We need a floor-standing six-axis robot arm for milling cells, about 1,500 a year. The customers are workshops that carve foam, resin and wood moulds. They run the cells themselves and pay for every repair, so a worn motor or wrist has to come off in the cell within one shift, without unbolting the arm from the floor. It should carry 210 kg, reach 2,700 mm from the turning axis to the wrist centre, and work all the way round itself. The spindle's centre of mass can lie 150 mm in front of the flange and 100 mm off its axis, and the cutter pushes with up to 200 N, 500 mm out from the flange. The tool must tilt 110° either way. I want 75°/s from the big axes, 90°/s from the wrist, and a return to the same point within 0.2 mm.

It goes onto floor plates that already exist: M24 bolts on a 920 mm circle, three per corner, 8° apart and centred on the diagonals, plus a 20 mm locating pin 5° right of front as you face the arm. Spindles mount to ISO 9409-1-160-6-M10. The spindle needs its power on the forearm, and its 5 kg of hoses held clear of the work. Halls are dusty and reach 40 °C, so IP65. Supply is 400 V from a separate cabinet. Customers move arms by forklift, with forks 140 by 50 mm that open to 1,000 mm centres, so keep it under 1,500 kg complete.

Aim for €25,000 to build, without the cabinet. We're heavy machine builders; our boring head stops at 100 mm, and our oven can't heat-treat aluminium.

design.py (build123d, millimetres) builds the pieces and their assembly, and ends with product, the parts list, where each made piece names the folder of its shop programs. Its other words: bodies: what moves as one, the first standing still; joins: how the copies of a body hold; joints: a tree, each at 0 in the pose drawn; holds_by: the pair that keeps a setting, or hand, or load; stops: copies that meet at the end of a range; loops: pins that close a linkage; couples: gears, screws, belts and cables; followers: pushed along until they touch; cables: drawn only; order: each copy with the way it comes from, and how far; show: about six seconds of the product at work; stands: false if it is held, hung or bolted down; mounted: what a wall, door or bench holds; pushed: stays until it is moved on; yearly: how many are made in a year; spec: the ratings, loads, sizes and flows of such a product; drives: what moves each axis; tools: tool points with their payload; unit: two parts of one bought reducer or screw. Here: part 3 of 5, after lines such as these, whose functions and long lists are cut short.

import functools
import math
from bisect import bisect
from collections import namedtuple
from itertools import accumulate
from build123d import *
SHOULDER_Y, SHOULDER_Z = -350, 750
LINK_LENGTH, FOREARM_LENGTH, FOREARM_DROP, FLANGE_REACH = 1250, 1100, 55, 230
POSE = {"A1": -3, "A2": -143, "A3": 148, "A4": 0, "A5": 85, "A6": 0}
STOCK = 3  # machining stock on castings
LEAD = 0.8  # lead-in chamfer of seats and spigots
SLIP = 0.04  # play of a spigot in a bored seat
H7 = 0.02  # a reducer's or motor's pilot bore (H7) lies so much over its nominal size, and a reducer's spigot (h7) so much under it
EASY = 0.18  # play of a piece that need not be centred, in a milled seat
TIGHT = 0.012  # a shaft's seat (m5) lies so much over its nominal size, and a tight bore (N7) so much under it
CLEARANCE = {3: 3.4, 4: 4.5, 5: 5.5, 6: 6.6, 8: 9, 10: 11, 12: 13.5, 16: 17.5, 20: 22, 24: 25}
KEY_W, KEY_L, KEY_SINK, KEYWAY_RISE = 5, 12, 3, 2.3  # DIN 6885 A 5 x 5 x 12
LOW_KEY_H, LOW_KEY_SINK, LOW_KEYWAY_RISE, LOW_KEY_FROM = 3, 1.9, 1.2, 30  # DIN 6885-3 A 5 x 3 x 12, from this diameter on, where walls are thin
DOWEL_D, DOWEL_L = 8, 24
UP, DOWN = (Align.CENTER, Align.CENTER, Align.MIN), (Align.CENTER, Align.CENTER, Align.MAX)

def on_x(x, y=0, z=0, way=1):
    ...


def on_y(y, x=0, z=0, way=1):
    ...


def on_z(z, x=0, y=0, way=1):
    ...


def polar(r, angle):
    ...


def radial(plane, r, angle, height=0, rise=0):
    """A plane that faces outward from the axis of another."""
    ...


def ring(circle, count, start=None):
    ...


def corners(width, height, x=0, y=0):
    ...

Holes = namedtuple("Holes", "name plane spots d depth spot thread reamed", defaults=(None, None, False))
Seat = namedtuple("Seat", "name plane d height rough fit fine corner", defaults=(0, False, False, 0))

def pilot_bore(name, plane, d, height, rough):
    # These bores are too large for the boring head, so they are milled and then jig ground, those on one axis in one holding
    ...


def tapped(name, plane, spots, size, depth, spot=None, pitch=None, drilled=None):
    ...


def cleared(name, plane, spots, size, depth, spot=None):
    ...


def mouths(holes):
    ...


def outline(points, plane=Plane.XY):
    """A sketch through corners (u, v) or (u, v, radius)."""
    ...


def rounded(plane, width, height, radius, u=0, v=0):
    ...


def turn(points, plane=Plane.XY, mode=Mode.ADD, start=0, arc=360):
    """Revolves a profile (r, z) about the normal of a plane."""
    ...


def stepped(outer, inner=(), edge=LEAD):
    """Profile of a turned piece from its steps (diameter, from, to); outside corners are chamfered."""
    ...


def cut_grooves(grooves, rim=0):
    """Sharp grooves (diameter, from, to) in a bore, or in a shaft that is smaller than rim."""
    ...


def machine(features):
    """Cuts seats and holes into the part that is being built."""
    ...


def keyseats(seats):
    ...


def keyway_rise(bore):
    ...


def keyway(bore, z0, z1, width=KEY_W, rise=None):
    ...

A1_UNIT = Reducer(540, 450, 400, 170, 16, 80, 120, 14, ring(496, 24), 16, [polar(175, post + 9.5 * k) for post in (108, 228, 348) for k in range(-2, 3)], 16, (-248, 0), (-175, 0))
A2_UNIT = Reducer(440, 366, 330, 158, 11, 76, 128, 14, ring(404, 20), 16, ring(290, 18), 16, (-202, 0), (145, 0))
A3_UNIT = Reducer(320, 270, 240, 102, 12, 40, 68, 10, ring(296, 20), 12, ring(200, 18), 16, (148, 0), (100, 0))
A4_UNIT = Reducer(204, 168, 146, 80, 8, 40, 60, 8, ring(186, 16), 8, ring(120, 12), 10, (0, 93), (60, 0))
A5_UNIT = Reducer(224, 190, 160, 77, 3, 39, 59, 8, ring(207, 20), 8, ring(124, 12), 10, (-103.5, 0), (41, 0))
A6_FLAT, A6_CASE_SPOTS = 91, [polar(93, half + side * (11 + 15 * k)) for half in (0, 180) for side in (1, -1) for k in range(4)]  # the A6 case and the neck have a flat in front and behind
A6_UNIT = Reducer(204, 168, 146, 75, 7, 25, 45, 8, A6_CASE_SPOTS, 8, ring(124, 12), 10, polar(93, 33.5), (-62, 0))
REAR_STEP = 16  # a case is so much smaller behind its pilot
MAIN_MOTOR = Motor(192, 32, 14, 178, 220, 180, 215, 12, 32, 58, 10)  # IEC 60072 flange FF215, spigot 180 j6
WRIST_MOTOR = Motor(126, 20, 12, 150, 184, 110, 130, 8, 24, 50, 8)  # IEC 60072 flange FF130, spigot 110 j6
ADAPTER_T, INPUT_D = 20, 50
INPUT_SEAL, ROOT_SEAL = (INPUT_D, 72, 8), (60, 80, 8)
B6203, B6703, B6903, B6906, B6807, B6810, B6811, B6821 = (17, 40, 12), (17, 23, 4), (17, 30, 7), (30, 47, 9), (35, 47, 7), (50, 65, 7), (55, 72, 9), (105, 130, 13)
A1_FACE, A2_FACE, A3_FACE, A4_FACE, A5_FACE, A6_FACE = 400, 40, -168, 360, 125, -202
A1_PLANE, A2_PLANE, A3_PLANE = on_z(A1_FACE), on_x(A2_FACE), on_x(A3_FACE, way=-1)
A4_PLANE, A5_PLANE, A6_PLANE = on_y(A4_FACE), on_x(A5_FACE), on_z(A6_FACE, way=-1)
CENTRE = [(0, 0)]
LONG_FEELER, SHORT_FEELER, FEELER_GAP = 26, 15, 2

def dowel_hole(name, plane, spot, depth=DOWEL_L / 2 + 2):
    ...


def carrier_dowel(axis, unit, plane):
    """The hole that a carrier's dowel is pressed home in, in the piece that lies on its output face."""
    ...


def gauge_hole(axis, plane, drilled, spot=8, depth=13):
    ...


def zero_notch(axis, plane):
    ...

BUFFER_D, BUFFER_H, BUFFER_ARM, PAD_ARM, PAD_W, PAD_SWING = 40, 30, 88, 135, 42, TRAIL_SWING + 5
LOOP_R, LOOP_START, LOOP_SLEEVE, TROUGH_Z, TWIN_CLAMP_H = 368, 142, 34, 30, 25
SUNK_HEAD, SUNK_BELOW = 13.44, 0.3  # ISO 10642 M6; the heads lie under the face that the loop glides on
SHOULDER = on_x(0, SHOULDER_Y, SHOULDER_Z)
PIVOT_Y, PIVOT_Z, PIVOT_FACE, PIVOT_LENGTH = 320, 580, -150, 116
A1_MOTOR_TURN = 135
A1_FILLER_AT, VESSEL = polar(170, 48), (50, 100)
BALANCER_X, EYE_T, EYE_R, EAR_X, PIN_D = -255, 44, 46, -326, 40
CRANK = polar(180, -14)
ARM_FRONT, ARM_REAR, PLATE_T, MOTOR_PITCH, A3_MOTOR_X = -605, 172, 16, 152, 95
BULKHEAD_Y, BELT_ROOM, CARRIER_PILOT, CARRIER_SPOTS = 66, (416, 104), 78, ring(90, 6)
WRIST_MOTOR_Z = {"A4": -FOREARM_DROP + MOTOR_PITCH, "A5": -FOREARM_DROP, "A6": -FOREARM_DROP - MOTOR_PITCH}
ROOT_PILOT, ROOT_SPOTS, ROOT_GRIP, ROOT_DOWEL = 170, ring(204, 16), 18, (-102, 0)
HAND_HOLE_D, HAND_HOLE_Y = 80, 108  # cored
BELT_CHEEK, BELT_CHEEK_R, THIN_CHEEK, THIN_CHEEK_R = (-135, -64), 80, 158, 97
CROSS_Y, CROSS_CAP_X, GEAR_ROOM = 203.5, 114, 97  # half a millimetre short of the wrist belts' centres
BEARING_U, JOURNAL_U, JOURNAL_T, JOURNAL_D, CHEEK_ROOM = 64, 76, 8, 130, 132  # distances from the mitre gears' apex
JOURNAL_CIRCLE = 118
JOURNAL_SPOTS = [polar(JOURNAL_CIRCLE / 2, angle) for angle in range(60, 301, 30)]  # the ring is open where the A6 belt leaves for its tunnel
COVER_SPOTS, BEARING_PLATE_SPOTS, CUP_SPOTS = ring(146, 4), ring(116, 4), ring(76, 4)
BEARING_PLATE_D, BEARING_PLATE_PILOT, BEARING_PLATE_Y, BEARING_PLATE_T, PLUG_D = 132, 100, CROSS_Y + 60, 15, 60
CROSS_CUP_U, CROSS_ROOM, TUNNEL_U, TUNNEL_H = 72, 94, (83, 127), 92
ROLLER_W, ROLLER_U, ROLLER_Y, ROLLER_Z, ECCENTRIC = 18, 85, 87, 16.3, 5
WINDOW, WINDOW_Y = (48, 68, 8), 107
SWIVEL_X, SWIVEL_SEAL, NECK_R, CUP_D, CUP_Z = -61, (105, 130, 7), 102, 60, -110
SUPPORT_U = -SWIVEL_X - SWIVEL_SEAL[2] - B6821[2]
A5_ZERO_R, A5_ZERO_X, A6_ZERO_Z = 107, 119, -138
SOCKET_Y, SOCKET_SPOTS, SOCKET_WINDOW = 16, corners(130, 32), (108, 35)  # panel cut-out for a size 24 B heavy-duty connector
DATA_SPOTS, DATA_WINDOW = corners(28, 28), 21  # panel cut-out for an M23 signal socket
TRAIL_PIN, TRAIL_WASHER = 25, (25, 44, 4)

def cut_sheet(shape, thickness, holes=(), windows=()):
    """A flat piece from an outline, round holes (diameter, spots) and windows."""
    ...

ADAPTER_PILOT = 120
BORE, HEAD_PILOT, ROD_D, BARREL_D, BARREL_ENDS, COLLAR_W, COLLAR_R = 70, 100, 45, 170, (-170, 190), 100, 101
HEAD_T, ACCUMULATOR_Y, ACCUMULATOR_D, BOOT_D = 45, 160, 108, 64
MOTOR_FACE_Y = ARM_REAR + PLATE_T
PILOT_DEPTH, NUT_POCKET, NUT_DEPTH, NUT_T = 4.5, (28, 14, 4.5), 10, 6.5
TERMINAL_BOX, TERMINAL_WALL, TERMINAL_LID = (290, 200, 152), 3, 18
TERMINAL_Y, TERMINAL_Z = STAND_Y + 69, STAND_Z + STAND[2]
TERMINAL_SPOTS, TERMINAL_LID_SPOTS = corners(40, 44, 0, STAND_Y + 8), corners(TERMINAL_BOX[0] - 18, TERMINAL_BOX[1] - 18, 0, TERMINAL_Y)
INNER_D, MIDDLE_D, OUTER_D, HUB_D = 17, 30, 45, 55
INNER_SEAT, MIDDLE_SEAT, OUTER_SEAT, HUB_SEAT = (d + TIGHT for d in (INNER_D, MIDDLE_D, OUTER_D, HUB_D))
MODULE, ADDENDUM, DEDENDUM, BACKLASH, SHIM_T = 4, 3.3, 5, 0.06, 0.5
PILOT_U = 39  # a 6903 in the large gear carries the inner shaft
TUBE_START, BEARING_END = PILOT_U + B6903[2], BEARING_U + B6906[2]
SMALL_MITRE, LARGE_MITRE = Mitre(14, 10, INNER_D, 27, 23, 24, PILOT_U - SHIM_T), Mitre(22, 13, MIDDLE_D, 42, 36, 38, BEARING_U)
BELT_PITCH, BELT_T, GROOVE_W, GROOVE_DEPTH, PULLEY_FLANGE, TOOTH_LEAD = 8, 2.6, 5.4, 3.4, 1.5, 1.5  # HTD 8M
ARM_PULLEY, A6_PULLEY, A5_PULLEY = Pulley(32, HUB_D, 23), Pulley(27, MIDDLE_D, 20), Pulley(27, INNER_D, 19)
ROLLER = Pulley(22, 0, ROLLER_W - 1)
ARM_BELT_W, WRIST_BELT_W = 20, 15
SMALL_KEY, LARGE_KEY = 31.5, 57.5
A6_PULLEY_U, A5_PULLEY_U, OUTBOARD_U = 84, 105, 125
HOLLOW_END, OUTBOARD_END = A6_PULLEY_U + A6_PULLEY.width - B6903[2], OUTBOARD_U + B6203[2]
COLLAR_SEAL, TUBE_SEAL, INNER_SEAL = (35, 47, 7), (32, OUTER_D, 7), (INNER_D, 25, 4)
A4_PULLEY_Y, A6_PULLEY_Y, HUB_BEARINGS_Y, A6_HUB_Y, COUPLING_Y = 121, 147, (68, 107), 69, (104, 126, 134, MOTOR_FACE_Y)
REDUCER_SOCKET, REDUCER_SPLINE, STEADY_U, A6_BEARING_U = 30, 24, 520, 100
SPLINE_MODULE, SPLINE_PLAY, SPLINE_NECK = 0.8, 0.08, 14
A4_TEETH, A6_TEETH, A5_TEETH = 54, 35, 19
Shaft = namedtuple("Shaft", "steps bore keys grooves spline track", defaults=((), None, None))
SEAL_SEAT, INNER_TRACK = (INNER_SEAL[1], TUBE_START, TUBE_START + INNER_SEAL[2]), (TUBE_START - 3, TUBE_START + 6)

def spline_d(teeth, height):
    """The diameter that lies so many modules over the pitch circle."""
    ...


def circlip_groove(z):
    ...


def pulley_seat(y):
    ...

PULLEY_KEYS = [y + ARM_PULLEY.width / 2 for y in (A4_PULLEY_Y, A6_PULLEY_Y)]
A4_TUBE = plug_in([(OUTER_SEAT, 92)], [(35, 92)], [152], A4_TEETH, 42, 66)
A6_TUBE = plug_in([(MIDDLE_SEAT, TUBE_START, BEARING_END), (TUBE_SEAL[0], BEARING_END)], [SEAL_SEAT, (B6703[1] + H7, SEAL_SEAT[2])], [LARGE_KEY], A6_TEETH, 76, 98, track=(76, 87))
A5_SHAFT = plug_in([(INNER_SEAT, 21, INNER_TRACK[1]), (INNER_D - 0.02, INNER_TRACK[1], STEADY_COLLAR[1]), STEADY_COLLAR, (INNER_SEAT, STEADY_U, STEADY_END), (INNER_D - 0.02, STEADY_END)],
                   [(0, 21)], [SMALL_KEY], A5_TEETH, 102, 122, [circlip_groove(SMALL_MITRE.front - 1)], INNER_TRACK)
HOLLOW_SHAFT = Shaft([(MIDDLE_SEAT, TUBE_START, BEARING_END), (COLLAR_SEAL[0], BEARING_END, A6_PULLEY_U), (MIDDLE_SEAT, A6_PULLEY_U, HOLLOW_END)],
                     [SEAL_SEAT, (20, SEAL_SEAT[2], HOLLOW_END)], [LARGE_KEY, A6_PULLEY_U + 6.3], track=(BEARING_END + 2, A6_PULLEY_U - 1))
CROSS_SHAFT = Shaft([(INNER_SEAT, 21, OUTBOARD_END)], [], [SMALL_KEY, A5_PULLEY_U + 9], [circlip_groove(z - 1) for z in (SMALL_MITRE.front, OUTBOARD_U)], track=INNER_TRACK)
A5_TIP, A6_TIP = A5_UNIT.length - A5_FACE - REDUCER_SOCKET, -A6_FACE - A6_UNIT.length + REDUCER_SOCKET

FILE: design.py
A5_NECK, A6_NECK = ((spline_d(A5_TEETH, -1.4), start, start + SPLINE_NECK) for start in (A5_TIP + REDUCER_SPLINE, A6_TIP - REDUCER_SPLINE - SPLINE_NECK))
A5_INPUT_SHAFT = Shaft([(spline_d(A5_TEETH, 1), A5_TIP, A5_NECK[2]), (INNER_SEAT, A5_NECK[2], OUTBOARD_END)], [], CROSS_SHAFT.keys[1:],
                       [*[circlip_groove(z - 1) for z in (PILOT_U, OUTBOARD_U)], A5_NECK], (A5_TEETH, A5_TIP, A5_NECK[1]), INNER_TRACK)
A6_INPUT_SHAFT = Shaft([(MIDDLE_SEAT, TUBE_START, BEARING_END), (35, BEARING_END, A6_BEARING_U), (MIDDLE_SEAT, A6_BEARING_U, A6_BEARING_U + B6906[2]),
                        (spline_d(A5_TEETH, 1), A6_BEARING_U + B6906[2], A6_TIP)], [], [LARGE_KEY], [A6_NECK], (A5_TEETH, A6_NECK[2], A6_TIP))
HUB_GROOVE = (52, HUB_BEARINGS_Y[0] - 2.15, HUB_BEARINGS_Y[0])  # DIN 471 55 x 2
A4_HUB = Shaft([(HUB_D - 2, 44, 63), (HUB_SEAT, 63, HUB_BEARINGS_Y[1] + B6811[2]), (60, HUB_BEARINGS_Y[1] + B6811[2], A4_PULLEY_Y), pulley_seat(A4_PULLEY_Y)],
               [(spline_d(A4_TEETH, -0.9), 44, A6_HUB_Y), (B6807[1], A6_HUB_Y, pulley_seat(A4_PULLEY_Y)[2])], PULLEY_KEYS[:1], [HUB_GROOVE], (A4_TEETH, 44, A6_HUB_Y))
A6_HUB = Shaft([(B6807[0] + TIGHT, A6_HUB_Y, A6_HUB_Y + B6807[2]), (38, A6_HUB_Y + B6807[2], 79), (45, 79, A6_PULLEY_Y - 2), (60, A6_PULLEY_Y - 2, A6_PULLEY_Y), pulley_seat(A6_PULLEY_Y),
                (53, pulley_seat(A6_PULLEY_Y)[2], ARM_REAR), (B6810[0] + TIGHT, ARM_REAR, ARM_REAR + B6810[2])],
               [(31, A6_HUB_Y, 77), (spline_d(A6_TEETH, -0.9), 77, 102), (41, 102, ARM_REAR + B6810[2])], PULLEY_KEYS[1:], [], (A6_TEETH, 77, 102))
MOTOR_HUB = Shaft([pulley_seat(A4_PULLEY_Y), (62, pulley_seat(A4_PULLEY_Y)[2], A6_PULLEY_Y), pulley_seat(A6_PULLEY_Y), (38, pulley_seat(A6_PULLEY_Y)[2], MOTOR_FACE_Y)],
                  [(WRIST_MOTOR.shaft, A4_PULLEY_Y, MOTOR_FACE_Y)], PULLEY_KEYS)
MOTOR_KEYWAY = (WRIST_MOTOR.key, 3.3)

def shaft_keys(shaft):
    """Radius of the floor, middle and height of each key."""
    seats = [(round(d), z) for z in shaft.keys for d, start, end in shaft.steps if start < z < end]
    return [(d / 2 - KEY_SINK, z, KEY_W) if d < LOW_KEY_FROM else (d / 2 - LOW_KEY_SINK, z, LOW_KEY_H) for d, z in seats]


def shaft_profile(shaft):
    return stepped(shaft.steps, shaft.bore, 0.5)


def spline_points(teeth, heights, play):
    """Outline of 20 degree involute teeth through heights in modules, thinned by a play."""
    pitch_r = SPLINE_MODULE * teeth / 2
    base_r = pitch_r * math.cos(math.radians(20))
    involute = lambda r: math.tan(math.acos(min(base_r / r, 1))) - math.acos(min(base_r / r, 1))
    flank = [(r, math.degrees((math.pi * SPLINE_MODULE / 2 - play) / 2 / pitch_r + involute(pitch_r) - involute(r))) for r in (pitch_r + SPLINE_MODULE * h for h in heights)]
    return [polar(r, 360 * k / teeth + side * half) for k in range(teeth) for side in (-1, 1) for r, half in flank[::-side]]


def socket_points(teeth):
    return spline_points(teeth, (-1, 0, 1.2), 0)


def keyed_shaft(shaft):
    with BuildPart() as part:
        turn(shaft_profile(shaft), start=180)
        cut_grooves(shaft.grooves, 2 * HUB_D)
        keyseats(shaft_keys(shaft))
    return part.part


def splined_shaft(shaft):
    teeth, start, end = shaft.spline
    with BuildPart() as part:
        add(keyed_shaft(shaft))
        with BuildSketch(on_z(start - 1)):
            Circle(HUB_D / 2)
            add(outline(spline_points(teeth, (-1.25, -0.5, 0.3, 1.1), SPLINE_PLAY)), mode=Mode.SUBTRACT)
        extrude(amount=end - start + 2, mode=Mode.SUBTRACT)
    return part.part


def splined_hub(hub):
    teeth, start, end = hub.spline
    with BuildPart() as part:
        add(keyed_shaft(hub))
        extrude(outline(socket_points(teeth), on_z(start)), end - start, mode=Mode.SUBTRACT)
    return part.part


def make_a4_drive_tube():
    return splined_shaft(A4_TUBE)


def make_a6_drive_tube():
    return splined_shaft(A6_TUBE)


def make_a5_drive_shaft():
    return splined_shaft(A5_SHAFT)


def make_a4_hub():
    return splined_hub(A4_HUB)


def make_a6_hub():
    return splined_hub(A6_HUB)


def make_motor_hub():
    with BuildPart() as hub:
        add(keyed_shaft(MOTOR_HUB))
        keyway(*MOTOR_HUB.bore[0], *MOTOR_KEYWAY)
    return hub.part


def make_hollow_shaft():
    return keyed_shaft(HOLLOW_SHAFT)


def make_cross_shaft():
    return keyed_shaft(CROSS_SHAFT)


def make_a5_input_shaft():
    return splined_shaft(A5_INPUT_SHAFT)


def make_a6_input_shaft():
    return splined_shaft(A6_INPUT_SHAFT)


def cone_distance(gear):
    return MODULE * gear.teeth / math.sqrt(2)


def mitre_profile(gear):
    cone = cone_distance(gear)
    at = lambda height, share=1: (round(share * (cone + height) / math.sqrt(2), 2), round(share * (cone - height) / math.sqrt(2), 2))
    toe, r = 1 - gear.face / cone, (gear.bore - TIGHT) / 2
    front, back = (at(-DEDENDUM - 1, toe)[0], gear.front), at(-DEDENDUM - 1)
    return [(r + 0.5, gear.front), front, at(ADDENDUM, toe), at(ADDENDUM), back, (gear.hub / 2, back[1]), (gear.hub / 2, gear.end - 1), (gear.collar / 2, gear.end - 1), (gear.collar / 2, gear.end),
            (r + 0.5, gear.end), (r, gear.end - 0.5), (r, gear.front + 0.5)]


def tooth_gap(gear):
    """One flank of a gap on the back cone, as (across, height) from the root's arc to past the tip: points of the 20 degree involute."""
    pitch_r = cone_distance(gear)
    base_r = pitch_r * math.cos(math.radians(20))
    involute = lambda r: math.tan(math.acos(base_r / r)) - math.acos(base_r / r)
    half = lambda r: (math.pi * MODULE + BACKLASH * 2) / 4 / pitch_r + involute(r) - involute(pitch_r)
    return [(r * math.sin(half(r)), r * math.cos(half(r)) - pitch_r) for r in (pitch_r + h for h in (-2.3, -1.6, -0.4, 1.6, ADDENDUM + 0.9))]


def mitre_gear(gear):
    cone, flank = cone_distance(gear), tooth_gap(gear)
    sections = []
    for distance in (cone - gear.face - 2, cone + 2):
        right = [(t * distance / cone, h * distance / cone) for t, h in flank]
        left = [(-t, h) for t, h in right]
        with BuildSketch(Plane((distance / math.sqrt(2), 0, distance / math.sqrt(2)), x_dir=(0, -1, 0), z_dir=(1, 0, 1))) as gap:
            with BuildLine():
                for side in (right, left):
                    ThreePointArc(*side[:3])
                    ThreePointArc(*side[2:])
                Line(right[-1], left[-1])
                ThreePointArc(left[0], (0, right[0][1] - 0.9 * right[0][0]), right[0])
            make_face()
        sections.append(gap.sketch)
    with BuildPart() as part:
        turn(mitre_profile(gear), start=180 / gear.teeth)
        cutter = loft(sections, ruled=True, mode=Mode.PRIVATE)
        with PolarLocations(0, gear.teeth):
            add(cutter, mode=Mode.SUBTRACT)
        keyway(gear.bore, 0, gear.end)
    return part.part


def make_small_mitre_gear():
    return mitre_gear(SMALL_MITRE)


def make_large_mitre_gear():
    return mitre_gear(LARGE_MITRE)


def pulley_r(pulley):
    return round(pulley.teeth * BELT_PITCH / math.pi / 2 - 0.69, 2)


def pulley_profile(pulley):
    tips, r, width = pulley_r(pulley), (pulley.bore - TIGHT) / 2, pulley.width
    rim = round(tips + 3.5)
    return [(r, 0), (rim, 0), (rim, PULLEY_FLANGE), (tips, PULLEY_FLANGE), (tips, width - TOOTH_LEAD), (tips - TOOTH_LEAD, width), (r, width)]


def puller_holes(pulley):
    return tapped("puller threads", on_z(pulley.width), ring(64 if pulley is ARM_PULLEY else 46, 2), 4 if pulley is ARM_PULLEY else 6, pulley.width + 2)


def belt_grooves(pulley, plane):
    with BuildSketch(plane) as grooves:
        with PolarLocations(pulley_r(pulley) - GROOVE_DEPTH + 5, pulley.teeth):
            SlotOverall(10, GROOVE_W)
    return grooves.sketch


def toothed_pulley(pulley):
    with BuildPart() as part:
        turn(pulley_profile(pulley), start=180 / pulley.teeth)
        extrude(belt_grooves(pulley, on_z(PULLEY_FLANGE)), pulley.width, mode=Mode.SUBTRACT)
        reach = pulley.bore / 2 + keyway_rise(pulley.bore)
        extrude(rounded(Plane.XY, reach, KEY_W, 0.3, reach / 2), pulley.width, mode=Mode.SUBTRACT)
        machine([puller_holes(pulley)])
    return part.part


def make_arm_pulley():
    return toothed_pulley(ARM_PULLEY)


def make_a6_pulley():
    return toothed_pulley(A6_PULLEY)


def make_a5_pulley():
    return toothed_pulley(A5_PULLEY)


# ---------------------------------------------------------------- turned pieces of the wrist
ROOT_END, WRIST_GRIP = FOREARM_LENGTH + ARM_FRONT, 19
ROOT_OUTER = [(A4_UNIT.flange, 331, 354), (236, 354, 462), (228, 462, ROOT_END), (ROOT_PILOT - EASY, ROOT_END, ROOT_END + 6)]
ROOT_INNER = [(A4_UNIT.body + 6, 331, A4_FACE - 5), (A4_UNIT.carrier + H7, A4_FACE - 5, A4_FACE), (66, A4_FACE, A4_FACE + 10), (ROOT_SEAL[1], A4_FACE + 10, A4_FACE + WRIST_GRIP), (154, A4_FACE + WRIST_GRIP, ROOT_END + 6)]
ROOT_PROFILE = stepped(ROOT_OUTER, ROOT_INNER, 1)
ROOT_CHAMBER = [(0, A4_FACE + WRIST_GRIP + STOCK), (100, A4_FACE + WRIST_GRIP + STOCK, 8), (100, 452, 8), (70, 466), (0, 466)]  # cored
A4_CARRIER_HOLES = cleared("A4 carrier screws", on_z(A4_FACE + WRIST_GRIP), A4_UNIT.carrier_spots, 10, WRIST_GRIP + 2)
A4_ZERO_Y, ROOT_PLUG_ANGLE, ROOT_SEAM = 342, 115, (235, 381, 382)
A4_GAUGE = gauge_hole("A4", radial(on_z(A4_ZERO_Y), A4_UNIT.body / 2 + FEELER_GAP + SHORT_FEELER, 0), 16, 18)
ROOT_PLUG = tapped("inspection plug", radial(on_z(420), 112, ROOT_PLUG_ANGLE), CENTRE, 16, 16, (72, 8), 1.5)
ROOT_CUTS = [A4_CARRIER_HOLES, carrier_dowel("A4", A4_UNIT, on_z(A4_FACE)), tapped("wrist screws", on_z(ROOT_END), ROOT_SPOTS, 10, 24), dowel_hole("wrist", on_z(ROOT_END), ROOT_DOWEL, DOWEL_L / 2),
             Holes("ring of holes", on_z(ROOT_OUTER[0][2], way=-1), ring(221, 20), 8, 6), A4_GAUGE, ROOT_PLUG]
# Behind each large mitre gear a 6906 stands between a shoulder and a snap ring; shims on its two sides set the mesh.
SHOULDER_U, SEAL_U = BEARING_END + SHIM_T, 76
SEAL_END = SEAL_U + COLLAR_SEAL[2]  # the seal seats of cross cup and journal sleeve both end here, 1 short of their pulleys
SNAP_GROOVE = (48.2, BEARING_U - SHIM_T - 1.6, BEARING_U - SHIM_T)  # snap ring SB 47


def bearing_bore(start, shoulder_end, end=None):
    return [(B6906[1], start, SHOULDER_U), (42, SHOULDER_U, shoulder_end), *([(B6906[1], shoulder_end, end)] if end else [])]


JOURNAL_PROFILE = stepped([(B6821[0] + TIGHT, SUPPORT_U, JOURNAL_U), (JOURNAL_D, JOURNAL_U, JOURNAL_U + JOURNAL_T)],
                          [(96, SUPPORT_U, 54), *bearing_bore(54, SEAL_U, SEAL_END), (92, SEAL_END, JOURNAL_U + JOURNAL_T)], 0.5)
JOURNAL_HOLES = cleared("journal screws", on_z(JOURNAL_U + JOURNAL_T), JOURNAL_SPOTS, 5, JOURNAL_T + 1)._replace(d=6)
JOURNAL_CUTS = [JOURNAL_HOLES, tapped("jacking threads", JOURNAL_HOLES.plane, ring(JOURNAL_CIRCLE, 2, 105), 5, JOURNAL_T + 2)]
PLATE_U = (BEARING_PLATE_Y - CROSS_Y, BEARING_PLATE_Y - CROSS_Y + BEARING_PLATE_T)
BEARING_PLATE_PROFILE = stepped([(BEARING_PLATE_PILOT - SLIP, 54, PLATE_U[0]), (BEARING_PLATE_D, *PLATE_U)], bearing_bore(54, PLATE_U[1]), 0.5)
BEARING_PLATE_HOLES = cleared("plate screws", on_z(PLATE_U[0] + 8), BEARING_PLATE_SPOTS, 5, 10, (10, 8))._replace(d=6)
BEARING_PLATE_CUTS = [BEARING_PLATE_HOLES, Holes("oil passages", on_z(PLATE_U[1]), ring(80, 4, 0), 12, 23)]
CUP_PROFILE = stepped([(CUP_D - SLIP, 59, -CUP_Z), (92, -CUP_Z, 8 - CUP_Z)], bearing_bore(59, A6_BEARING_U - 1, 8 - CUP_Z), 0.5)
CUP_HOLES = cleared("cup screws", on_z(8 - CUP_Z), CUP_SPOTS, 5, 10)
CROSS_CUP_PROFILE = stepped([(CUP_D - SLIP, 54, CROSS_CUP_U), (92, CROSS_CUP_U, SEAL_END)], bearing_bore(54, SEAL_U, SEAL_END), 0.5)
CROSS_CUP_HOLES = cleared("cup screws", on_z(CROSS_CUP_U + 5.5), CUP_SPOTS, 5, 7, (10, 6))
HUB_CARRIER_END = HUB_BEARINGS_Y[1] + B6811[2]
HUB_CARRIER_PROFILE = stepped([(CARRIER_PILOT - SLIP, BULKHEAD_Y - 5, BULKHEAD_Y), (100, BULKHEAD_Y, BULKHEAD_Y + 8), (79, BULKHEAD_Y + 8, HUB_CARRIER_END)],
                              [(B6811[1] - TIGHT, BULKHEAD_Y - 5, HUB_BEARINGS_Y[0] + B6811[2]), (67, HUB_BEARINGS_Y[0] + B6811[2], HUB_BEARINGS_Y[1]), (B6811[1] - TIGHT, HUB_BEARINGS_Y[1], HUB_CARRIER_END)], 0.5)
HUB_CARRIER_HOLES = cleared("carrier screws", on_z(BULKHEAD_Y + 8), CARRIER_SPOTS, 5, 10)
# Bearing cap and cheek cover hold the outboard 6203s, which float in them; the cap is levered off by its rim.
BEARING_CAP_PROFILE = stepped([(52, OUTBOARD_U, TUNNEL_U[1] + 1), (CROSS_ROOM + 0.08, TUNNEL_U[1] + 1, -BELT_CHEEK[0]), (102, -BELT_CHEEK[0], OUTBOARD_END + 3)],
                              [(B6203[1], OUTBOARD_U, OUTBOARD_END + 0.8), (0, OUTBOARD_END + 0.8, OUTBOARD_END + 3)])
COVER_NOSE, COVER_FLOOR = OUTBOARD_U + BELT_CHEEK[0], OUTBOARD_END + 1 + BELT_CHEEK[0]
COVER_PROFILE = [(0, COVER_FLOOR), (B6203[1] / 2, COVER_FLOOR), (B6203[1] / 2, COVER_NOSE + LEAD), (B6203[1] / 2 + LEAD, COVER_NOSE), (26, COVER_NOSE), (26, -4), (CHEEK_ROOM / 2 - 0.5, -4),
                 ((CHEEK_ROOM - 2 * SLIP) / 2, -3.5), ((CHEEK_ROOM - 2 * SLIP) / 2, 0), (BELT_CHEEK_R - 1, 0), (BELT_CHEEK_R, 1), (BELT_CHEEK_R, 12, 10), (44, 33, 60), (0, 33)]
COVER_HOLES = cleared("cover screws", on_z(5), COVER_SPOTS, 5, 7, (16, 22))
PLUG_PROFILE = stepped([(PLUG_D - 8 - SLIP, -5, 0), (PLUG_D + 0.05, 0, THIN_CHEEK - A5_FACE)])
PLUG_THREAD = tapped("extraction thread", on_z(THIN_CHEEK - A5_FACE), CENTRE, 12, 22)
# Tool face to ISO 9409-1-160-6-M10.
TOOL_FACE = FLANGE_REACH + A6_FACE
FLANGE_GROOVE, FLANGE_SKIRT = (190, 10, 15), 4
FLANGE_PROFILE = stepped([(200 - SLIP, -FLANGE_SKIRT, FLANGE_GROOVE[1]), FLANGE_GROOVE, (200 - SLIP, FLANGE_GROOVE[2], TOOL_FACE)], [(A6_UNIT.carrier + H7, -FLANGE_SKIRT, 0), (0, 0, TOOL_FACE - 8), (100, TOOL_FACE - 8, TOOL_FACE)])
FLANGE_HOLES = cleared("A6 carrier screws", on_z(17), A6_UNIT.carrier_spots, 10, 19, (17.5, 12))
FLANGE_CUTS = [FLANGE_HOLES, tapped("tool screws", on_z(TOOL_FACE), ring(160, 6), 10, 16), Holes("tool dowel", on_z(TOOL_FACE), [(80, 0)], 10, 12, reamed=True), carrier_dowel("A6", A6_UNIT, Plane.XY)]
FLANGE_MARK, MARK_D = (*polar(101, 73), FLANGE_GROOVE[1] + 1), 5  # rough zero mark on the rim


def make_wrist_root():
    with BuildPart() as root:
        turn(ROOT_PROFILE)
        turn(ROOT_CHAMBER, mode=Mode.SUBTRACT)
        cut_grooves([ROOT_SEAM], 240)
        machine(ROOT_CUTS)
    return root.part


def bearing_housing(profile, cuts):
    with BuildPart() as housing:
        turn(profile)
        cut_grooves([SNAP_GROOVE])
        machine(cuts)
    return housing.part


def make_journal_sleeve():
    return bearing_housing(JOURNAL_PROFILE, JOURNAL_CUTS)


def make_bearing_plate():
    return bearing_housing(BEARING_PLATE_PROFILE, BEARING_PLATE_CUTS)


def make_bearing_cup():
    return bearing_housing(CUP_PROFILE, [CUP_HOLES])


def make_cross_cup():
    return bearing_housing(CROSS_CUP_PROFILE, [CROSS_CUP_HOLES])


def make_hub_carrier():
    with BuildPart() as carrier:
        turn(HUB_CARRIER_PROFILE)
        machine([HUB_CARRIER_HOLES])
    return carrier.part


def make_bearing_cap():
    with BuildPart() as cap:
        turn(BEARING_CAP_PROFILE)
    return cap.part


def make_cheek_cover():
    with BuildPart() as cover:
        turn(COVER_PROFILE)
        machine([COVER_HOLES])
    return cover.part


def make_centring_plug():
    with BuildPart() as plug:
        turn(PLUG_PROFILE)
        machine([PLUG_THREAD])
    return plug.part


def make_tool_flange():
    with BuildPart() as flange:
        turn(FLANGE_PROFILE)
        with Locations(FLANGE_MARK):
            Cylinder(MARK_D / 2, 20, align=DOWN, mode=Mode.SUBTRACT)
        machine(FLANGE_CUTS)
    return flange.part


# ---------------------------------------------------------------- bought units and standard parts
SCREW_WASHER = {10: (20, 2), 16: (30, 3)}  # 175 and 220 MPa under class 10.9 preloads


def plain(profile, cuts=()):
    with BuildPart() as part:
        turn(profile)
        machine(cuts)
    return part.part


def sleeve(bore, outside, width, edge=0.3):
    return plain(stepped([(outside, 0, width)], [(bore, 0, width)], edge))


def socketed(profile, across, top, depth):
    with BuildPart() as screw:
        turn(profile)
        with BuildSketch(on_z(top)):
            RegularPolygon(across / 2, 6, major_radius=False)
        extrude(amount=-depth, mode=Mode.SUBTRACT)
    return screw.part


def make_cap_screw(d, length):
    head, key = {3: (5.5, 2.5), 4: (7, 3), 5: (8.5, 4), 6: (10, 5), 8: (13, 6), 10: (16, 8), 12: (18, 10), 16: (24, 14)}[d]
    return socketed([(0, -length), (d / 2, -length), (d / 2, 0), (head / 2, 0), (head / 2, 0.9 * d), (0.44 * head, d), (0, d)], key, d, 0.55 * d)


def make_washer_screw(d, length):
    """A cap screw with a captive hardened washer, which spreads the preload on aluminium."""
    across, thick = SCREW_WASHER[d]
    with BuildPart() as screw:
        with Locations((0, 0, thick)):
            add(make_cap_screw(d, length))
        Cylinder(across / 2, thick, align=UP)
    return screw.part


def make_button_screw():
    return socketed([(0, -12), (3, -12), (3, 0), (5.25, 0), (5.25, 0.8), (2.6, 3.3), (0, 3.3)], 4, 3.3, 2)


def make_countersunk_screw():
    return socketed([(0, -16), (3, -16), (3, 3 - SUNK_HEAD / 2), (SUNK_HEAD / 2, 0), (0, 0)], 4, 0, 2.5)


def make_shoulder_screw():
    return socketed(stepped([(20, -27, 0), (TRAIL_PIN - 0.06, 0, 30.2), (36, 30.2, 46.2)], edge=0.5), 12, 46.2, 10)


def make_oil_plug():
    return socketed(stepped([(16, -12, 0), (21, 0, 3)], edge=0.5), 8, 3, 7)


def make_tunnel_drain():
    return socketed(stepped([(12, -10, 0), (17, 0, 2)], edge=0.5), 6, 2, 6)


def make_root_plug():
    return socketed([(0, -11), (8, -11), (8, 0), (35, 0), (35, 3), (12, 9), (12, 12), (0, 12)], 8, 12, 7)


def make_diamond_pin():
    with BuildPart() as pin:
        turn(stepped([(DOWEL_D + TIGHT, -DOWEL_L / 2, 0), (DOWEL_D - SLIP / 2, 0, DOWEL_L / 2)]))
        for side in (1, -1):
            extrude(outline([(side * x, y) for x, y in ((3, 0), (0.5, 5), (5, 5), (5, -5), (0.5, -5))]), DOWEL_L, mode=Mode.SUBTRACT)
    return pin.part


def make_key(height):
    with BuildPart() as key:
        with BuildSketch():
            SlotOverall(KEY_L, KEY_W)
        extrude(amount=height)
    return key.part


def raceway(bore, outside, width, play=0):
    land, band = (bore + share * (outside - bore) + 2 * play for share in (0.325, 0.7))
    start, end = 0.3 * width - play, 0.7 * width + play
    return [(land, 0, start), (band, start, end), (land, end, width)] if bore > INNER_D else [(land, 0, width)]


def make_inner_ring(bore, outside, width):
    return plain(stepped(raceway(bore, outside, width), [(bore, 0, width)], 0.3))


def make_outer_ring(bore, outside, width):
    return plain(stepped([(outside, 0, width)], raceway(bore, outside, width, 0.03), 0.3))


def make_snap_ring(bore, outside, thick):
    with BuildPart() as snap_ring:
        turn(stepped([(outside, 0, thick)], [(bore, 0, thick)], 0), start=190, arc=340)
    return snap_ring.part


def make_lip_seal(bore, outside, width, tight=0.3):
    """Its open side, at the top, faces the oil."""
    r, rim = bore / 2, (outside + tight) / 2
    return plain([(r + 1, 0), (rim, 0), (rim, width), (rim - 2, width), (rim - 2, 2), (r + 3, 2), (r + 3, width - 1), (r + 1, width - 1), (r - 0.4, width - 3)])


def make_inner_seal():
    r, rim, width = INNER_SEAL[0] / 2, INNER_SEAL[1] / 2 + 0.2, INNER_SEAL[2]
    return plain([(r + 0.5, 0), (rim, 0), (rim, width), (rim - 1.2, width), (rim - 1.2, 1), (r + 1.6, 1), (r + 1.6, width - 0.5), (r + 0.6, width - 0.5), (r - 0.2, width - 1.3)])


def make_bush(bore, seat_d, length, *flange):
    outer = [*flange, (seat_d + 0.07, 0, length)]
    return plain(stepped(outer, [(bore, outer[0][1], length)], 0.4))


# A steel cup in a skin of NBR 1 thick, which its bore squeezes by 20 %; drawn as one solid
def make_sealing_cap(bore, width):
    return plain(stepped([(bore + 0.4, 0, width)], [(bore - 8, 0, width - 4), (0, width - 4, width)], 0.5))


def make_grommet(ways, hole, wall, tail=4):
    return plain(stepped([(hole - 1, -wall - tail, -wall - 3), (hole + 2, -wall - 3, -wall), (hole, -wall, 0), (hole + 5, 0, 3)], edge=0.3),
                 [Holes("lead", on_z(3), [polar(r, angle)], d, wall + tail + 4) for d, r, angle in ways])


def make_o_ring(bore, cord=3):
    with BuildPart() as o_ring:
        Torus((bore + cord) / 2, cord / 2)
    return o_ring.part


def make_belt(pulley, centres, width):
    with BuildPart() as belt:
        with BuildSketch():
            with Locations((centres / 2, 0)):
                SlotCenterToCenter(centres, 2 * (pulley_r(pulley) + BELT_T))
                SlotCenterToCenter(centres, 2 * pulley_r(pulley), mode=Mode.SUBTRACT)
        extrude(amount=width / 2, both=True)
    return belt.part


def wrist_belt_side(rise):
    """The outline of a wrist belt so far over the pulleys' tips; the tension roller lifts one strand outward."""
    r, over, roller = pulley_r(A5_PULLEY) + rise, pulley_r(ROLLER) + rise, Vector(ROLLER_Y, ROLLER_Z)
    near, far = (90 + side * math.degrees(math.atan2(ROLLER_Z, run) - math.asin((r - over) / math.hypot(run, ROLLER_Z))) for side, run in ((1, ROLLER_Y), (-1, CROSS_Y - ROLLER_Y)))
    leave, meet = (roller + Vector(polar(over, angle)) for angle in (near, far))
    with BuildSketch() as side:
        with BuildLine():
            ThreePointArc(polar(r, near), (-r, 0), (0, -r))
            Line((0, -r), (CROSS_Y, -r))
            wrap = ThreePointArc((CROSS_Y, -r), (CROSS_Y + r, 0), Vector(CROSS_Y, 0) + Vector(polar(r, far)))
            Line(wrap @ 1, meet)
            ThreePointArc(meet, (ROLLER_Y, ROLLER_Z + over), leave)
            Line(leave, polar(r, near))
        make_face()
    return side.sketch


def make_wrist_belt():
    with BuildPart() as belt:
        extrude(wrist_belt_side(BELT_T), WRIST_BELT_W / 2, both=True)
        extrude(wrist_belt_side(0), WRIST_BELT_W / 2, both=True, mode=Mode.SUBTRACT)
    return belt.part


def make_tension_roller():
    # Its origin is on the screw; toothed ring, bearing and eccentric hub are drawn as one solid
    with BuildPart() as roller:
        turn(stepped([(2 * pulley_r(ROLLER), 0, ROLLER.width)]), on_z(0.5, -ECCENTRIC))
        extrude(belt_grooves(ROLLER, on_z(0, -ECCENTRIC)), ROLLER_W, mode=Mode.SUBTRACT)
        Cylinder(7.5, ROLLER_W, align=UP)
        machine([cleared("screw", on_z(10), CENTRE, 8, 12, (13.5, 9)), Holes("pin spanner", on_z(ROLLER_W - 0.5), [(-5, 9), (-5, -9)], 3, 5)])
    return roller.part


def make_window_plug():
    width, height, radius = WINDOW
    with BuildPart() as plug:
        extrude(rounded(Plane.XY, width + 1.4, height + 1.4, radius + 0.7), 5)
        extrude(rounded(Plane.XY, width - 5, height - 5, radius - 2.5), 2.5, mode=Mode.SUBTRACT)
        turn([(0, 4), (11, 4), (11, 9, 2), (0, 9)])
    return plug.part


def make_hand_hole_plug():
    d, depth = HAND_HOLE_D, 8
    return plain(stepped([(d + 2.4, 1 - depth, 0), (d + 8, 0, 3), (10, 3, 7), (16, 7, 11)], [(d - 6, 1 - depth, -1), (0, -1, 11)]))


def make_slot_nut():
    with BuildPart() as nut:
        cut_sheet(rounded(Plane.XY, 18, NUT_POCKET[1] - 0.2, 2), NUT_T, [(8, CENTRE)])
    return nut.part


def make_coupling():
    start, teeth_end, step, end = COUPLING_Y
    with BuildPart() as coupling:
        turn(stepped([(38, start, end)], [(spline_d(A5_TEETH, -0.9), start, teeth_end), (20, teeth_end, step), (WRIST_MOTOR.shaft, step, end)]), start=180)
        extrude(outline(socket_points(A5_TEETH), on_z(start)), teeth_end - start, mode=Mode.SUBTRACT)
        keyway(WRIST_MOTOR.shaft, step, end, *MOTOR_KEYWAY)
    return coupling.part


CASE_ZEROS = [(A4_UNIT, zero_notch("A4", radial(Plane.XY, A4_UNIT.body / 2, 0, A4_ZERO_Y - A4_FACE))), (A5_UNIT, zero_notch("A5", on_z(A5_ZERO_X - A5_FACE, 0, A5_ZERO_R))),
              (A6_UNIT, Holes("A6 feeler", radial(Plane.XY, A6_UNIT.body / 2, 0, A6_FACE - A6_ZERO_Z), CENTRE, 6, 14))]


def case_holes(unit):
    return cleared("case screws", on_z(-unit.head), unit.case_spots, unit.case_screw, unit.seat - unit.head + 1)


def carrier_holes(unit):
    holes = [tapped("carrier screws", Plane.XY, unit.carrier_spots, unit.carrier_screw, 19 if unit.carrier_screw == 10 else 28, drilled=20 if unit.carrier_screw == 10 else 29)]
    if unit in (A1_UNIT, A2_UNIT):
        holes.append(tapped("motor screws", Plane.XY, ring(MAIN_MOTOR.circle, 4, 45 + A1_MOTOR_TURN * (unit is A1_UNIT)), 12, 24))
    return holes


def make_reducer_case(unit):
    """Pin ring with the main bearings' outer races, the output seal and an O-ring groove in its pilot."""
    pilot, groove, third = -unit.seat - unit.pilot, -unit.seat - unit.pilot / 2, round(unit.length / 3)
    rim = [(unit.flange, -unit.seat, -unit.head)]
    if unit is A2_UNIT:
        rim = [(unit.flange - 2 * (k % 2), -unit.seat + a, -unit.seat + b) for k, (a, b) in enumerate(((0, 12), (12, 14), (14, 33), (33, 35), (35, unit.seat - unit.head)))]
    outer = [(unit.body - REAR_STEP, -unit.length, pilot), (unit.body - H7, pilot, groove - 2), (unit.body - 5, groove - 2, groove + 2), (unit.body - H7, groove + 2, -unit.seat), *rim, (unit.body, -unit.head, -unit.gap)]
    inner = [(next(d for d, _, end in input_steps(unit) if end > -unit.length) + 0.1, -unit.length, 3 - unit.length), (unit.carrier + 0.1, 3 - unit.length, -2 * third), (unit.carrier - 9.9, -2 * third, -third - 0.1), (unit.carrier + 0.1, -third - 0.1, -unit.gap)]
    with BuildPart() as case:
        turn(stepped(outer, inner, 0.5))
        if unit is A6_UNIT:
            Box(2 * unit.flange, 2 * A6_FLAT, 3 * unit.length, mode=Mode.INTERSECT)
        if unit is A5_UNIT:
            extrude(rounded(on_z(-unit.head), 14, 19, 2, 0, A5_ZERO_R - 5), A5_ZERO_X - A5_FACE + unit.head)
        machine([case_holes(unit), dowel_hole("case", on_z(-unit.seat, *unit.case_dowel, -1), (0, 0), DOWEL_L / 2), *[cut for owner, cut in CASE_ZEROS if owner is unit],
                 Holes("oil windows", on_z(-unit.length, way=-1), ring(0.75 * unit.carrier, 4), unit.carrier // 5, 4)])
    return case.part


def input_steps(unit):
    if unit is A4_UNIT:
        return [(ROOT_SEAL[0], 1 - unit.length, -50), (ROOT_SEAL[0] + 16, -50, -30), (ROOT_SEAL[0], -30, 22)]
    if unit is A3_UNIT:
        reach = A3_FACE - A3_MOTOR_X
        return [(INPUT_D, reach + 7, reach + 66), (32, reach + 66, -120), (INPUT_D, -120, -60), (INPUT_D + 10, -60, -40)]
    if unit in (A1_UNIT, A2_UNIT):
        return [(30, -unit.length, 15 - unit.length), (INPUT_D + 10, 15 - unit.length, 40 - unit.length), (INPUT_D, 40 - unit.length, ADAPTER_T - 5)]
    return [(30, -unit.length, -40), (38, -40, -28)]


def make_reducer_carrier(unit):
    """Output carrier with its cranks and cycloidal discs."""
    third = round(unit.length / 3)
    with BuildPart() as carrier:
        turn(stepped([(unit.carrier - SLIP, 4 - unit.length, -2 * third), (unit.carrier - 10, -2 * third, -third), (unit.carrier - H7, -third, 0)]))
        turn(stepped([(d + 0.1, a, b) for d, a, b in input_steps(unit)], edge=0), mode=Mode.SUBTRACT)
        pilot = ADAPTER_PILOT if unit in (A1_UNIT, A2_UNIT) else PLUG_D - 8 if unit is A5_UNIT else 0
        machine([*([pilot_bore("centre pilot", on_z(-6), pilot, 6, 0)] if pilot else []), *carrier_holes(unit), dowel_hole("carrier", Plane.XY, unit.carrier_dowel, DOWEL_L / 2 + 0.5)])
        if unit is A1_UNIT:
            machine([Holes("oil way", Plane.XY, [A1_FILLER_AT], 14, unit.length)])
        if unit is A6_UNIT:
            machine([zero_notch("A6", radial(Plane.XY, unit.carrier / 2, 0, A6_FACE - A6_ZERO_Z))])
    return carrier.part


def make_splined_input(unit):
    with BuildPart() as gear:
        turn(stepped(input_steps(unit)))
        extrude(outline(socket_points(A5_TEETH), on_z(-unit.length)), REDUCER_SOCKET + 2, mode=Mode.SUBTRACT)
        machine([Seat("mouth", on_z(2 - unit.length, way=-1), INNER_D + 1, 2, fit=True)])
    return gear.part


def make_reducer_input(unit):
    steps = input_steps(unit)
    start, end = steps[0][1], steps[-1][2]
    if unit is A4_UNIT:
        socket = (OUTER_D, A4_TUBE.steps[0][1] + CROSS_Y - A4_FACE, end)
    else:
        socket = (MAIN_MOTOR.shaft, *((start, start + 54) if unit is A3_UNIT else (end - 56, end)), MAIN_MOTOR.key, 3.3)
    bore = [(socket[0] + (-TIGHT if unit is A4_UNIT else TIGHT + SLIP), *socket[1:3])]
    if unit is A4_UNIT:  # seat for the A6 tube's seal, and the shoulder that the A4 tube stops on
        bore[:0] = [(TUBE_SEAL[1], start, start + TUBE_SEAL[2]), (38, start + TUBE_SEAL[2], socket[1])]
    with BuildPart() as gear:
        turn(stepped(steps))
        turn(stepped(bore, edge=0), mode=Mode.SUBTRACT, start=180)
        keyway(*socket)
    return gear.part


def motor_inside(motor):
    """Rotor pack, brake and resolver as (diameter, from, to)."""
    return (round(0.55 * motor.square), 28, motor.body - 42), (round(0.68 * motor.square), motor.body - 34, motor.body - 4), (52, motor.body + 8, motor.length - 8)

def motor_plugs(motor):
    """Mouths of the power and the resolver plug, with their diameters."""
    way = Vector(0, -1, 0) if motor is MAIN_MOTOR else Vector(0, 0, -1)
    knees = [(Vector(motor.square / 2 + 20, 18, motor.body - 26), 28), (Vector(motor.square / 2 + 16, -18, motor.body + 18), 24)]
    return [(Plane(knee + way * 70, z_dir=way), d) for knee, d in knees]


def motor_holes(motor):
    return cleared("motor screws", on_z(motor.flange), ring(motor.circle, 4), motor.screw, motor.flange + 1)


def make_motor_housing(motor):
    side, (pack, brake, resolver) = motor.square, motor_inside(motor)
    with BuildPart() as housing:
        extrude(rounded(Plane.XY, side, side, motor.corner), motor.flange)
        for start, end, across in ((motor.flange, motor.body - 44, side - 4), (motor.body - 44, motor.body, side), (motor.body, motor.length, 0.8 * side)):
            with BuildSketch(on_z(start)):
                RectangleRounded(across, across, across / 8)
                with Locations(*corners(across * 0.94, across * 0.94)):
                    Circle(across * 0.2, mode=Mode.SUBTRACT)
                if start == motor.flange:  # cooling grooves
                    with PolarLocations(across / 2, 4):
                        with GridLocations(0, across / 7, 1, 3):
                            Rectangle(5, 5, mode=Mode.SUBTRACT)
            extrude(amount=end - start)
        turn([(0, -4), (motor.spigot / 2 - 0.5, -4), (motor.spigot / 2, -3.5), (motor.spigot / 2, 1), (20, 1), (20, motor.length + 16, 6), (0, motor.length + 16)])
        for mouth, d in motor_plugs(motor):
            turn(stepped([(d, -84, -40), (d + 3, -40, -22), (d - 2, -22, 0)]), mouth)
            with Locations(on_x(*mouth.offset(-70).origin)):
                Cylinder(d / 2 - 2, 38, align=DOWN)
        turn(stepped([(motor.shaft + 18, -5, 1), (motor.shaft + 6.1, 1, pack[1]), (pack[0] + 2, *pack[1:]), (motor.shaft + 0.1, pack[2], brake[1]), brake, (motor.shaft + 0.1, brake[2], resolver[1]), resolver], edge=0), mode=Mode.SUBTRACT)
        machine([motor_holes(motor)])
    return housing.part


def make_motor_rotor(motor):
    pack, _, resolver = motor_inside(motor)
    with BuildPart() as rotor:
        turn(stepped([(motor.shaft + TIGHT, -motor.shaft_length, 0), (motor.shaft + 6, 0, pack[1]), pack, (motor.shaft, pack[2], resolver[2] - 2)]), start=180)
        with Locations((motor.shaft / 2, 0, 4 - motor.shaft_length)):
            Box(6, motor.key, motor.shaft_length - 22, align=UP)
    return rotor.part


def make_motor_insert(motor, which):
    d, start, end = motor_inside(motor)[which]
    return plain(stepped([(d, start, end)], [(motor.shaft + 1, start, end)]))


def make_buffer(d, height=BUFFER_H, stud=14):
    return plain([(0, -stud), (5, -stud), (5, 0), (d / 2, 0), (d / 2, height, 4), (0, height)])


def make_gauge_cartridge(feeler):
    return plain(stepped([(4, -feeler, -10), (10, -10, 0), (22, 0, 6), (16, 6, 9), (22, 9, 20)]))


def make_fitting(size, stud, across, head):
    """A screw-in fitting: thread, hexagon and a round head (diameter, height)."""
    with BuildPart() as fitting:
        turn(stepped([(size, -stud, 1), (head[0], 1, head[1])]))
        with BuildSketch():
            RegularPolygon(across / 2, 6, major_radius=False)
        extrude(amount=6)
    return fitting.part


def make_hoop_clamp(bore, height, width, stud=10, wall=6):
    """A hinged hoop on a foot with an M8 stud."""
    with BuildPart() as clamp:
        turn(stepped([(8, -stud, 0), (22, 0, height - bore / 2 + 1)], edge=0))
        turn(stepped([(bore + 2 * wall, -width / 2, width / 2)]), on_y(0, z=height))
        with Locations((0, 0, height + bore / 2)):
            Box(12, width - 4, wall + 9, align=UP)
        with Locations(on_y(0, z=height)):
            Cylinder(bore / 2, 60, mode=Mode.SUBTRACT)
    return clamp.part


def make_stacked_clamp():
    with BuildPart() as clamp:
        add(make_hoop_clamp(THICK_CONDUIT + 3, THICK_CLAMP_H, 30))
        with Locations((0, 0, STACKED_CLAMP_H - THIN_CLAMP_H)):
            add(make_hoop_clamp(THIN_CONDUIT + 2, THIN_CLAMP_H, 16, 2))
    return clamp.part


def make_twin_clamp(width=30, wall=6):
    """A hinged clamp for two sleeves side by side, with an M8 stud."""
    with BuildPart() as clamp:
        turn(stepped([(8, -10, 0), (22, 0, TWIN_CLAMP_H - LOOP_SLEEVE / 2 - 1)], edge=0))
        with BuildSketch(on_y(0, z=TWIN_CLAMP_H)):
            SlotCenterToCenter(LOOP_SLEEVE, LOOP_SLEEVE + 2 * wall, rotation=90)
            SlotCenterToCenter(LOOP_SLEEVE, LOOP_SLEEVE + 1, rotation=90, mode=Mode.SUBTRACT)
        extrude(amount=width / 2, both=True)
    return clamp.part


def make_expansion_vessel():
    (d, height), neck, wall = VESSEL, 24, 2
    top = neck + height
    with BuildPart() as vessel:
        turn(stepped([(16, -12, 0), (21, 0, neck), (d, neck, top), (16, top, top + 18)]))
        with BuildSketch(on_z(top)):
            RegularPolygon(12, 6, major_radius=False)
        extrude(amount=10)
        turn(stepped([(10, -13, neck + wall), (d - 2 * wall, neck + wall, top - wall), (4, top - wall, top + 19)], edge=0), mode=Mode.SUBTRACT)
    return vessel.part


def make_accumulator():
    r = ACCUMULATOR_D / 2
    return plain([(6, 12), (11, 12), (11, 0), (20, 0), (20, -12), (r, -12, 22), (r, -378, 22), (10, -378), (10, -392), (0, -392), (0, -370), (r - 6, -370, 18), (r - 6, -20, 18), (6, -20)])


def make_pressure_gauge():
    return plain(stepped([(12, -10, 0), (18, 0, 10), (50, 10, 34)]))


def make_bellows():
    folds = [(38 - 9 * (k % 2), 18 + 9 * k) for k in range(17)]
    return plain([(BOOT_D / 2 - 0.8, 0), (BOOT_D / 2 + 3, 0), (BOOT_D / 2 + 3, 13), *folds, (ROD_D / 2 + 3, 170), (ROD_D / 2 + 3, 177), (ROD_D / 2, 177), (ROD_D / 2, 169), *[(r - 3, z) for r, z in folds[::-1]], (BOOT_D / 2 - 0.8, 13)])


def make_connector():
    with BuildPart() as connector:
        cut_sheet(rounded(Plane.XY, 142, 45, 5), 4, [(CLEARANCE[4], SOCKET_SPOTS)])
        extrude(rounded(Plane.XY, 118, 43, 5), 29)
        extrude(rounded(Plane.XY, SOCKET_WINDOW[0] - 2, SOCKET_WINDOW[1] - 2, 3), -18)
        extrude(rounded(on_z(16), 108, 34, 3), 14, mode=Mode.SUBTRACT)
        with Locations((0, 0, 16)):
            with GridLocations(8.5, 10, 12, 3):
                Cylinder(1.5, 10, align=UP)
    return connector.part


def make_data_socket():
    with BuildPart() as socket:
        cut_sheet(rounded(Plane.XY, 35, 35, 3), 3, [(CLEARANCE[3], DATA_SPOTS)])
        turn(stepped([(DATA_WINDOW - 1, -18, 1), (23, 1, 24)], [(0, -18, 10), (18, 10, 24)]))
        with Locations((0, 0, 10)):
            with PolarLocations(5.5, 9):
                Cylinder(0.5, 8, align=UP)
    return socket.part


TERMINAL_LID_TAPS = tapped("lid screws", on_z(TERMINAL_Z + TERMINAL_BOX[2] - TERMINAL_LID), TERMINAL_LID_SPOTS, 5, 12)
TERMINAL_HOLES = cleared("fixing screws", on_z(TERMINAL_Z + TERMINAL_WALL), TERMINAL_SPOTS, 6, 5)
TERMINAL_LID_HOLES = cleared("lid screws", TERMINAL_LID_TAPS.plane.offset(6), TERMINAL_LID_SPOTS, 5, 8, (10, 14))
TERMINAL_PORT = (108, TERMINAL_Y + 62)


def make_terminal_box():
    width, depth, height = TERMINAL_BOX
    with BuildPart() as box:
        extrude(rounded(on_z(TERMINAL_Z, 0, TERMINAL_Y), width, depth, 6), height - TERMINAL_LID)
        extrude(rounded(on_z(TERMINAL_Z + TERMINAL_WALL, 0, TERMINAL_Y), width - 2 * TERMINAL_WALL, depth - 2 * TERMINAL_WALL, 36), height, mode=Mode.SUBTRACT)
        machine([TERMINAL_LID_TAPS, TERMINAL_HOLES, Holes("conduit entry", TERMINAL_HOLES.plane, [TERMINAL_PORT], 40, 5)])
    return box.part


def make_terminal_box_lid():
    width, depth, _ = TERMINAL_BOX
    with BuildPart() as lid:
        extrude(rounded(TERMINAL_LID_TAPS.plane, width, depth, 6, 0, TERMINAL_Y), TERMINAL_LID)
        chamfer(lid.edges().filter_by(Plane.XY), 1.5)
        extrude(rounded(TERMINAL_LID_TAPS.plane, width - 2 * TERMINAL_WALL, depth - 2 * TERMINAL_WALL, 40, 0, TERMINAL_Y), TERMINAL_LID - TERMINAL_WALL, mode=Mode.SUBTRACT)
        machine([TERMINAL_LID_HOLES])
    return lid.part


FLOOR = Location()
COLUMN = Rot(0, 0, POSE["A1"])
LINK = COLUMN * Pos(0, SHOULDER_Y, SHOULDER_Z) * Rot(POSE["A2"] + 90, 0, 0)
ARM = LINK * Pos(0, 0, LINK_LENGTH) * Rot(POSE["A3"] - 90, 0, 0)
ROOT = ARM * Pos(0, -FOREARM_LENGTH, -FOREARM_DROP)
WRIST = ROOT * Rot(0, POSE["A4"], 0)
SWIVEL = WRIST * Rot(POSE["A5"] - 90, 0, 0)
TOOL = SWIVEL * A6_PLANE.location * Rot(0, 0, POSE["A6"])


def point(frame, *xyz):
    return (frame * Pos(*xyz)).position


def lift(frame, z):
    return frame * Pos(0, 0, z)


def way(frame, *xyz):
    return (point(frame, *(xyz or (0, 0, 1))) - frame.position).normalized()


PIVOT_AT, CRANK_AT = point(COLUMN, BALANCER_X, PIVOT_Y, PIVOT_Z), point(LINK, BALANCER_X, *CRANK)
CYLINDER = Plane(PIVOT_AT, x_dir=way(COLUMN, 1, 0, 0), z_dir=CRANK_AT - PIVOT_AT).location
ROD = CYLINDER * Pos(0, 0, (CRANK_AT - PIVOT_AT).length)
LONG_AXIS, CROSS_AXIS = WRIST * on_y(CROSS_Y).location, WRIST * on_x(0, CROSS_Y, way=-1).location
SWIVEL_AXIS, TOOL_AXIS = SWIVEL * on_x(0, way=-1).location, SWIVEL * on_z(0, way=-1).location
MOTORS = {"A1": COLUMN * Pos(0, 0, A1_FACE + ADAPTER_T) * Rot(0, 0, A1_MOTOR_TURN), "A2": COLUMN * SHOULDER.offset(A2_FACE + ADAPTER_T).location, "A3": ARM * on_x(A3_MOTOR_X).location,
          **{axis: ARM * on_y(MOTOR_FACE_Y, z=z).location * Rot(0, 0, 90) for axis, z in WRIST_MOTOR_Z.items()}}
CARRIERS = {"A1": ("column", COLUMN * A1_PLANE.location), "A2": ("column", lift(MOTORS["A2"], -ADAPTER_T)), "A3": ("link", lift(LINK, LINK_LENGTH) * A3_PLANE.location),
            "A4": ("arm", ROOT * A4_PLANE.location), "A5": ("wrist", WRIST * A5_PLANE.location), "A6": ("flange", TOOL)}
THIN_CONDUIT, THICK_CONDUIT, THIN_CLAMP_H, THICK_CLAMP_H, STACKED_CLAMP_H = 30, 62, 30, 62, 128
LUG_T = 1.5

# ---------------------------------------------------------------- where each copy sits, in the order of assembly
PLACES, BODIES, JOINS, DRIVEN = {}, {"base": []}, [], {}
FLIP = Rot(180, 0, 0)


def seat(piece, body, *places):
    """Notes copies of a piece on a body, and gives their names."""
    names = [f"{piece}-{len(PLACES.setdefault(piece, [])) + k + 1}" for k in range(len(places))]
    PLACES[piece] += places
    BODIES.setdefault(body, []).extend(names)
    return names


def put(piece, body, place, travel, toward=(0, 0, 1), pressed=None, join="press"):
    """A step that brings one copy along an axis of its own; a negative travel comes from the other side."""
    names = seat(piece, body, place)
    if pressed:
        JOINS.append([names[0], pressed, join])
    return {"put": names, "from": way(place, *toward) * math.copysign(1, travel), "travel": abs(travel)} if travel else {"put": names}


def by_path(step, *moves):
    """The same step by several straight moves, from its place outward."""
    return {"put": step["put"], "path": list(moves)}


def last(piece):
    return f"{piece}-{len(PLACES[piece])}"


def together(*steps):
    return {**steps[0], "put": [name for step in steps for name in step["put"]]}


def group(name, steps, direction, travel):
    return [{"group": name, "steps": steps}, {"put": [f"@{name}"], "from": direction, "travel": travel}]


def fill(piece, body, frame, holes, travel):
    return together(*[put(piece, body, frame * mouth, travel) for mouth in mouths(holes)])


def screws(size, length, body, frame, holes, kind="Cap", deep=0):
    return fill(f"{kind} screw M{size}x{length}", body, frame, holes, length + 2 + deep)


def bearing(name, place, travel, inner, outer):
    """Both rings of a ball bearing; inner and outer are (body, the copy that the ring is pressed to, or None if it slides in)."""
    return together(*[put(f"Bearing {name} {ring_name} ring", body, place, travel, (0, 0, 1), *mate) for ring_name, (body, *mate) in (("inner", inner), ("outer", outer))])


def sprung(piece, body, place):
    """A ring that is spread or closed to get into its groove."""
    return {**put(piece, body, place, 0), "in_place": "opened"}


def dowel(body, frame, spot, travel, into):
    """The pilot centres the joint; the pin's flats face the axis, so it only clocks it."""
    place = frame * Pos(*spot) * Rot(0, 0, math.degrees(math.atan2(spot[1], spot[0])))
    return put("Diamond pin", body, place if travel > 0 else place * FLIP, abs(travel), pressed=into)


def carrier_pin(axis, unit, into):
    """It is pressed into the piece on the carrier's face, and only slides into the carrier, so no press force passes the reducer's bearings."""
    return dowel(*CARRIERS[axis], unit.carrier_dowel, -14, into)


def key(body, frame, shaft, index, then=None):
    floor, z, height = shaft_keys(shaft)[index]
    step = put("Key" if height == KEY_W else "Low key", body, frame * Plane((floor, 0, z), x_dir=(0, 0, 1), z_dir=(1, 0, 0)).location, 6)
    return by_path(step, step["from"] * (KEY_SINK + 0.5), way(frame) * then) if then else step


def reducer(axis, unit, case, gear, length, travel, kind="Painted", skip=lambda place: False):
    """A reducer with its case's dowel, O-ring and screws; case and gear are (body, place)."""
    steps = [together(*[put(f"{axis} reducer {name}", *at, 0) for name, at in (("case", case), ("carrier", CARRIERS[axis]), ("input gear", gear))]),
             dowel(case[0], lift(case[1], -unit.seat), unit.case_dowel, -14, f"{axis} reducer case-1"),
             sprung(f"O-ring {unit.body - 5}x3", case[0], lift(case[1], -unit.seat - unit.pilot / 2))]
    if unit is A4_UNIT:  # seal and tube are pressed in on the bench, where the anvil reaches both ends of the hollow gear
        steps.append(put("Tube seal", gear[0], lift(gear[1], 1 - unit.length + TUBE_SEAL[2]) * FLIP, 15, pressed="A4 reducer input gear-1"))
        steps += group("A4 tube", [put("A4 drive tube", gear[0], LONG_AXIS, 0, pressed="A4 reducer input gear-1"), key(gear[0], LONG_AXIS, A4_TUBE, 0)], way(LONG_AXIS), 100)
    holes = case_holes(unit)
    holes = holes._replace(spots=[p for p in holes.spots if not skip(p)])
    return [*group(f"{axis} reducer", steps, way(case[1]), travel), screws(unit.case_screw, length, *case, holes, kind)]
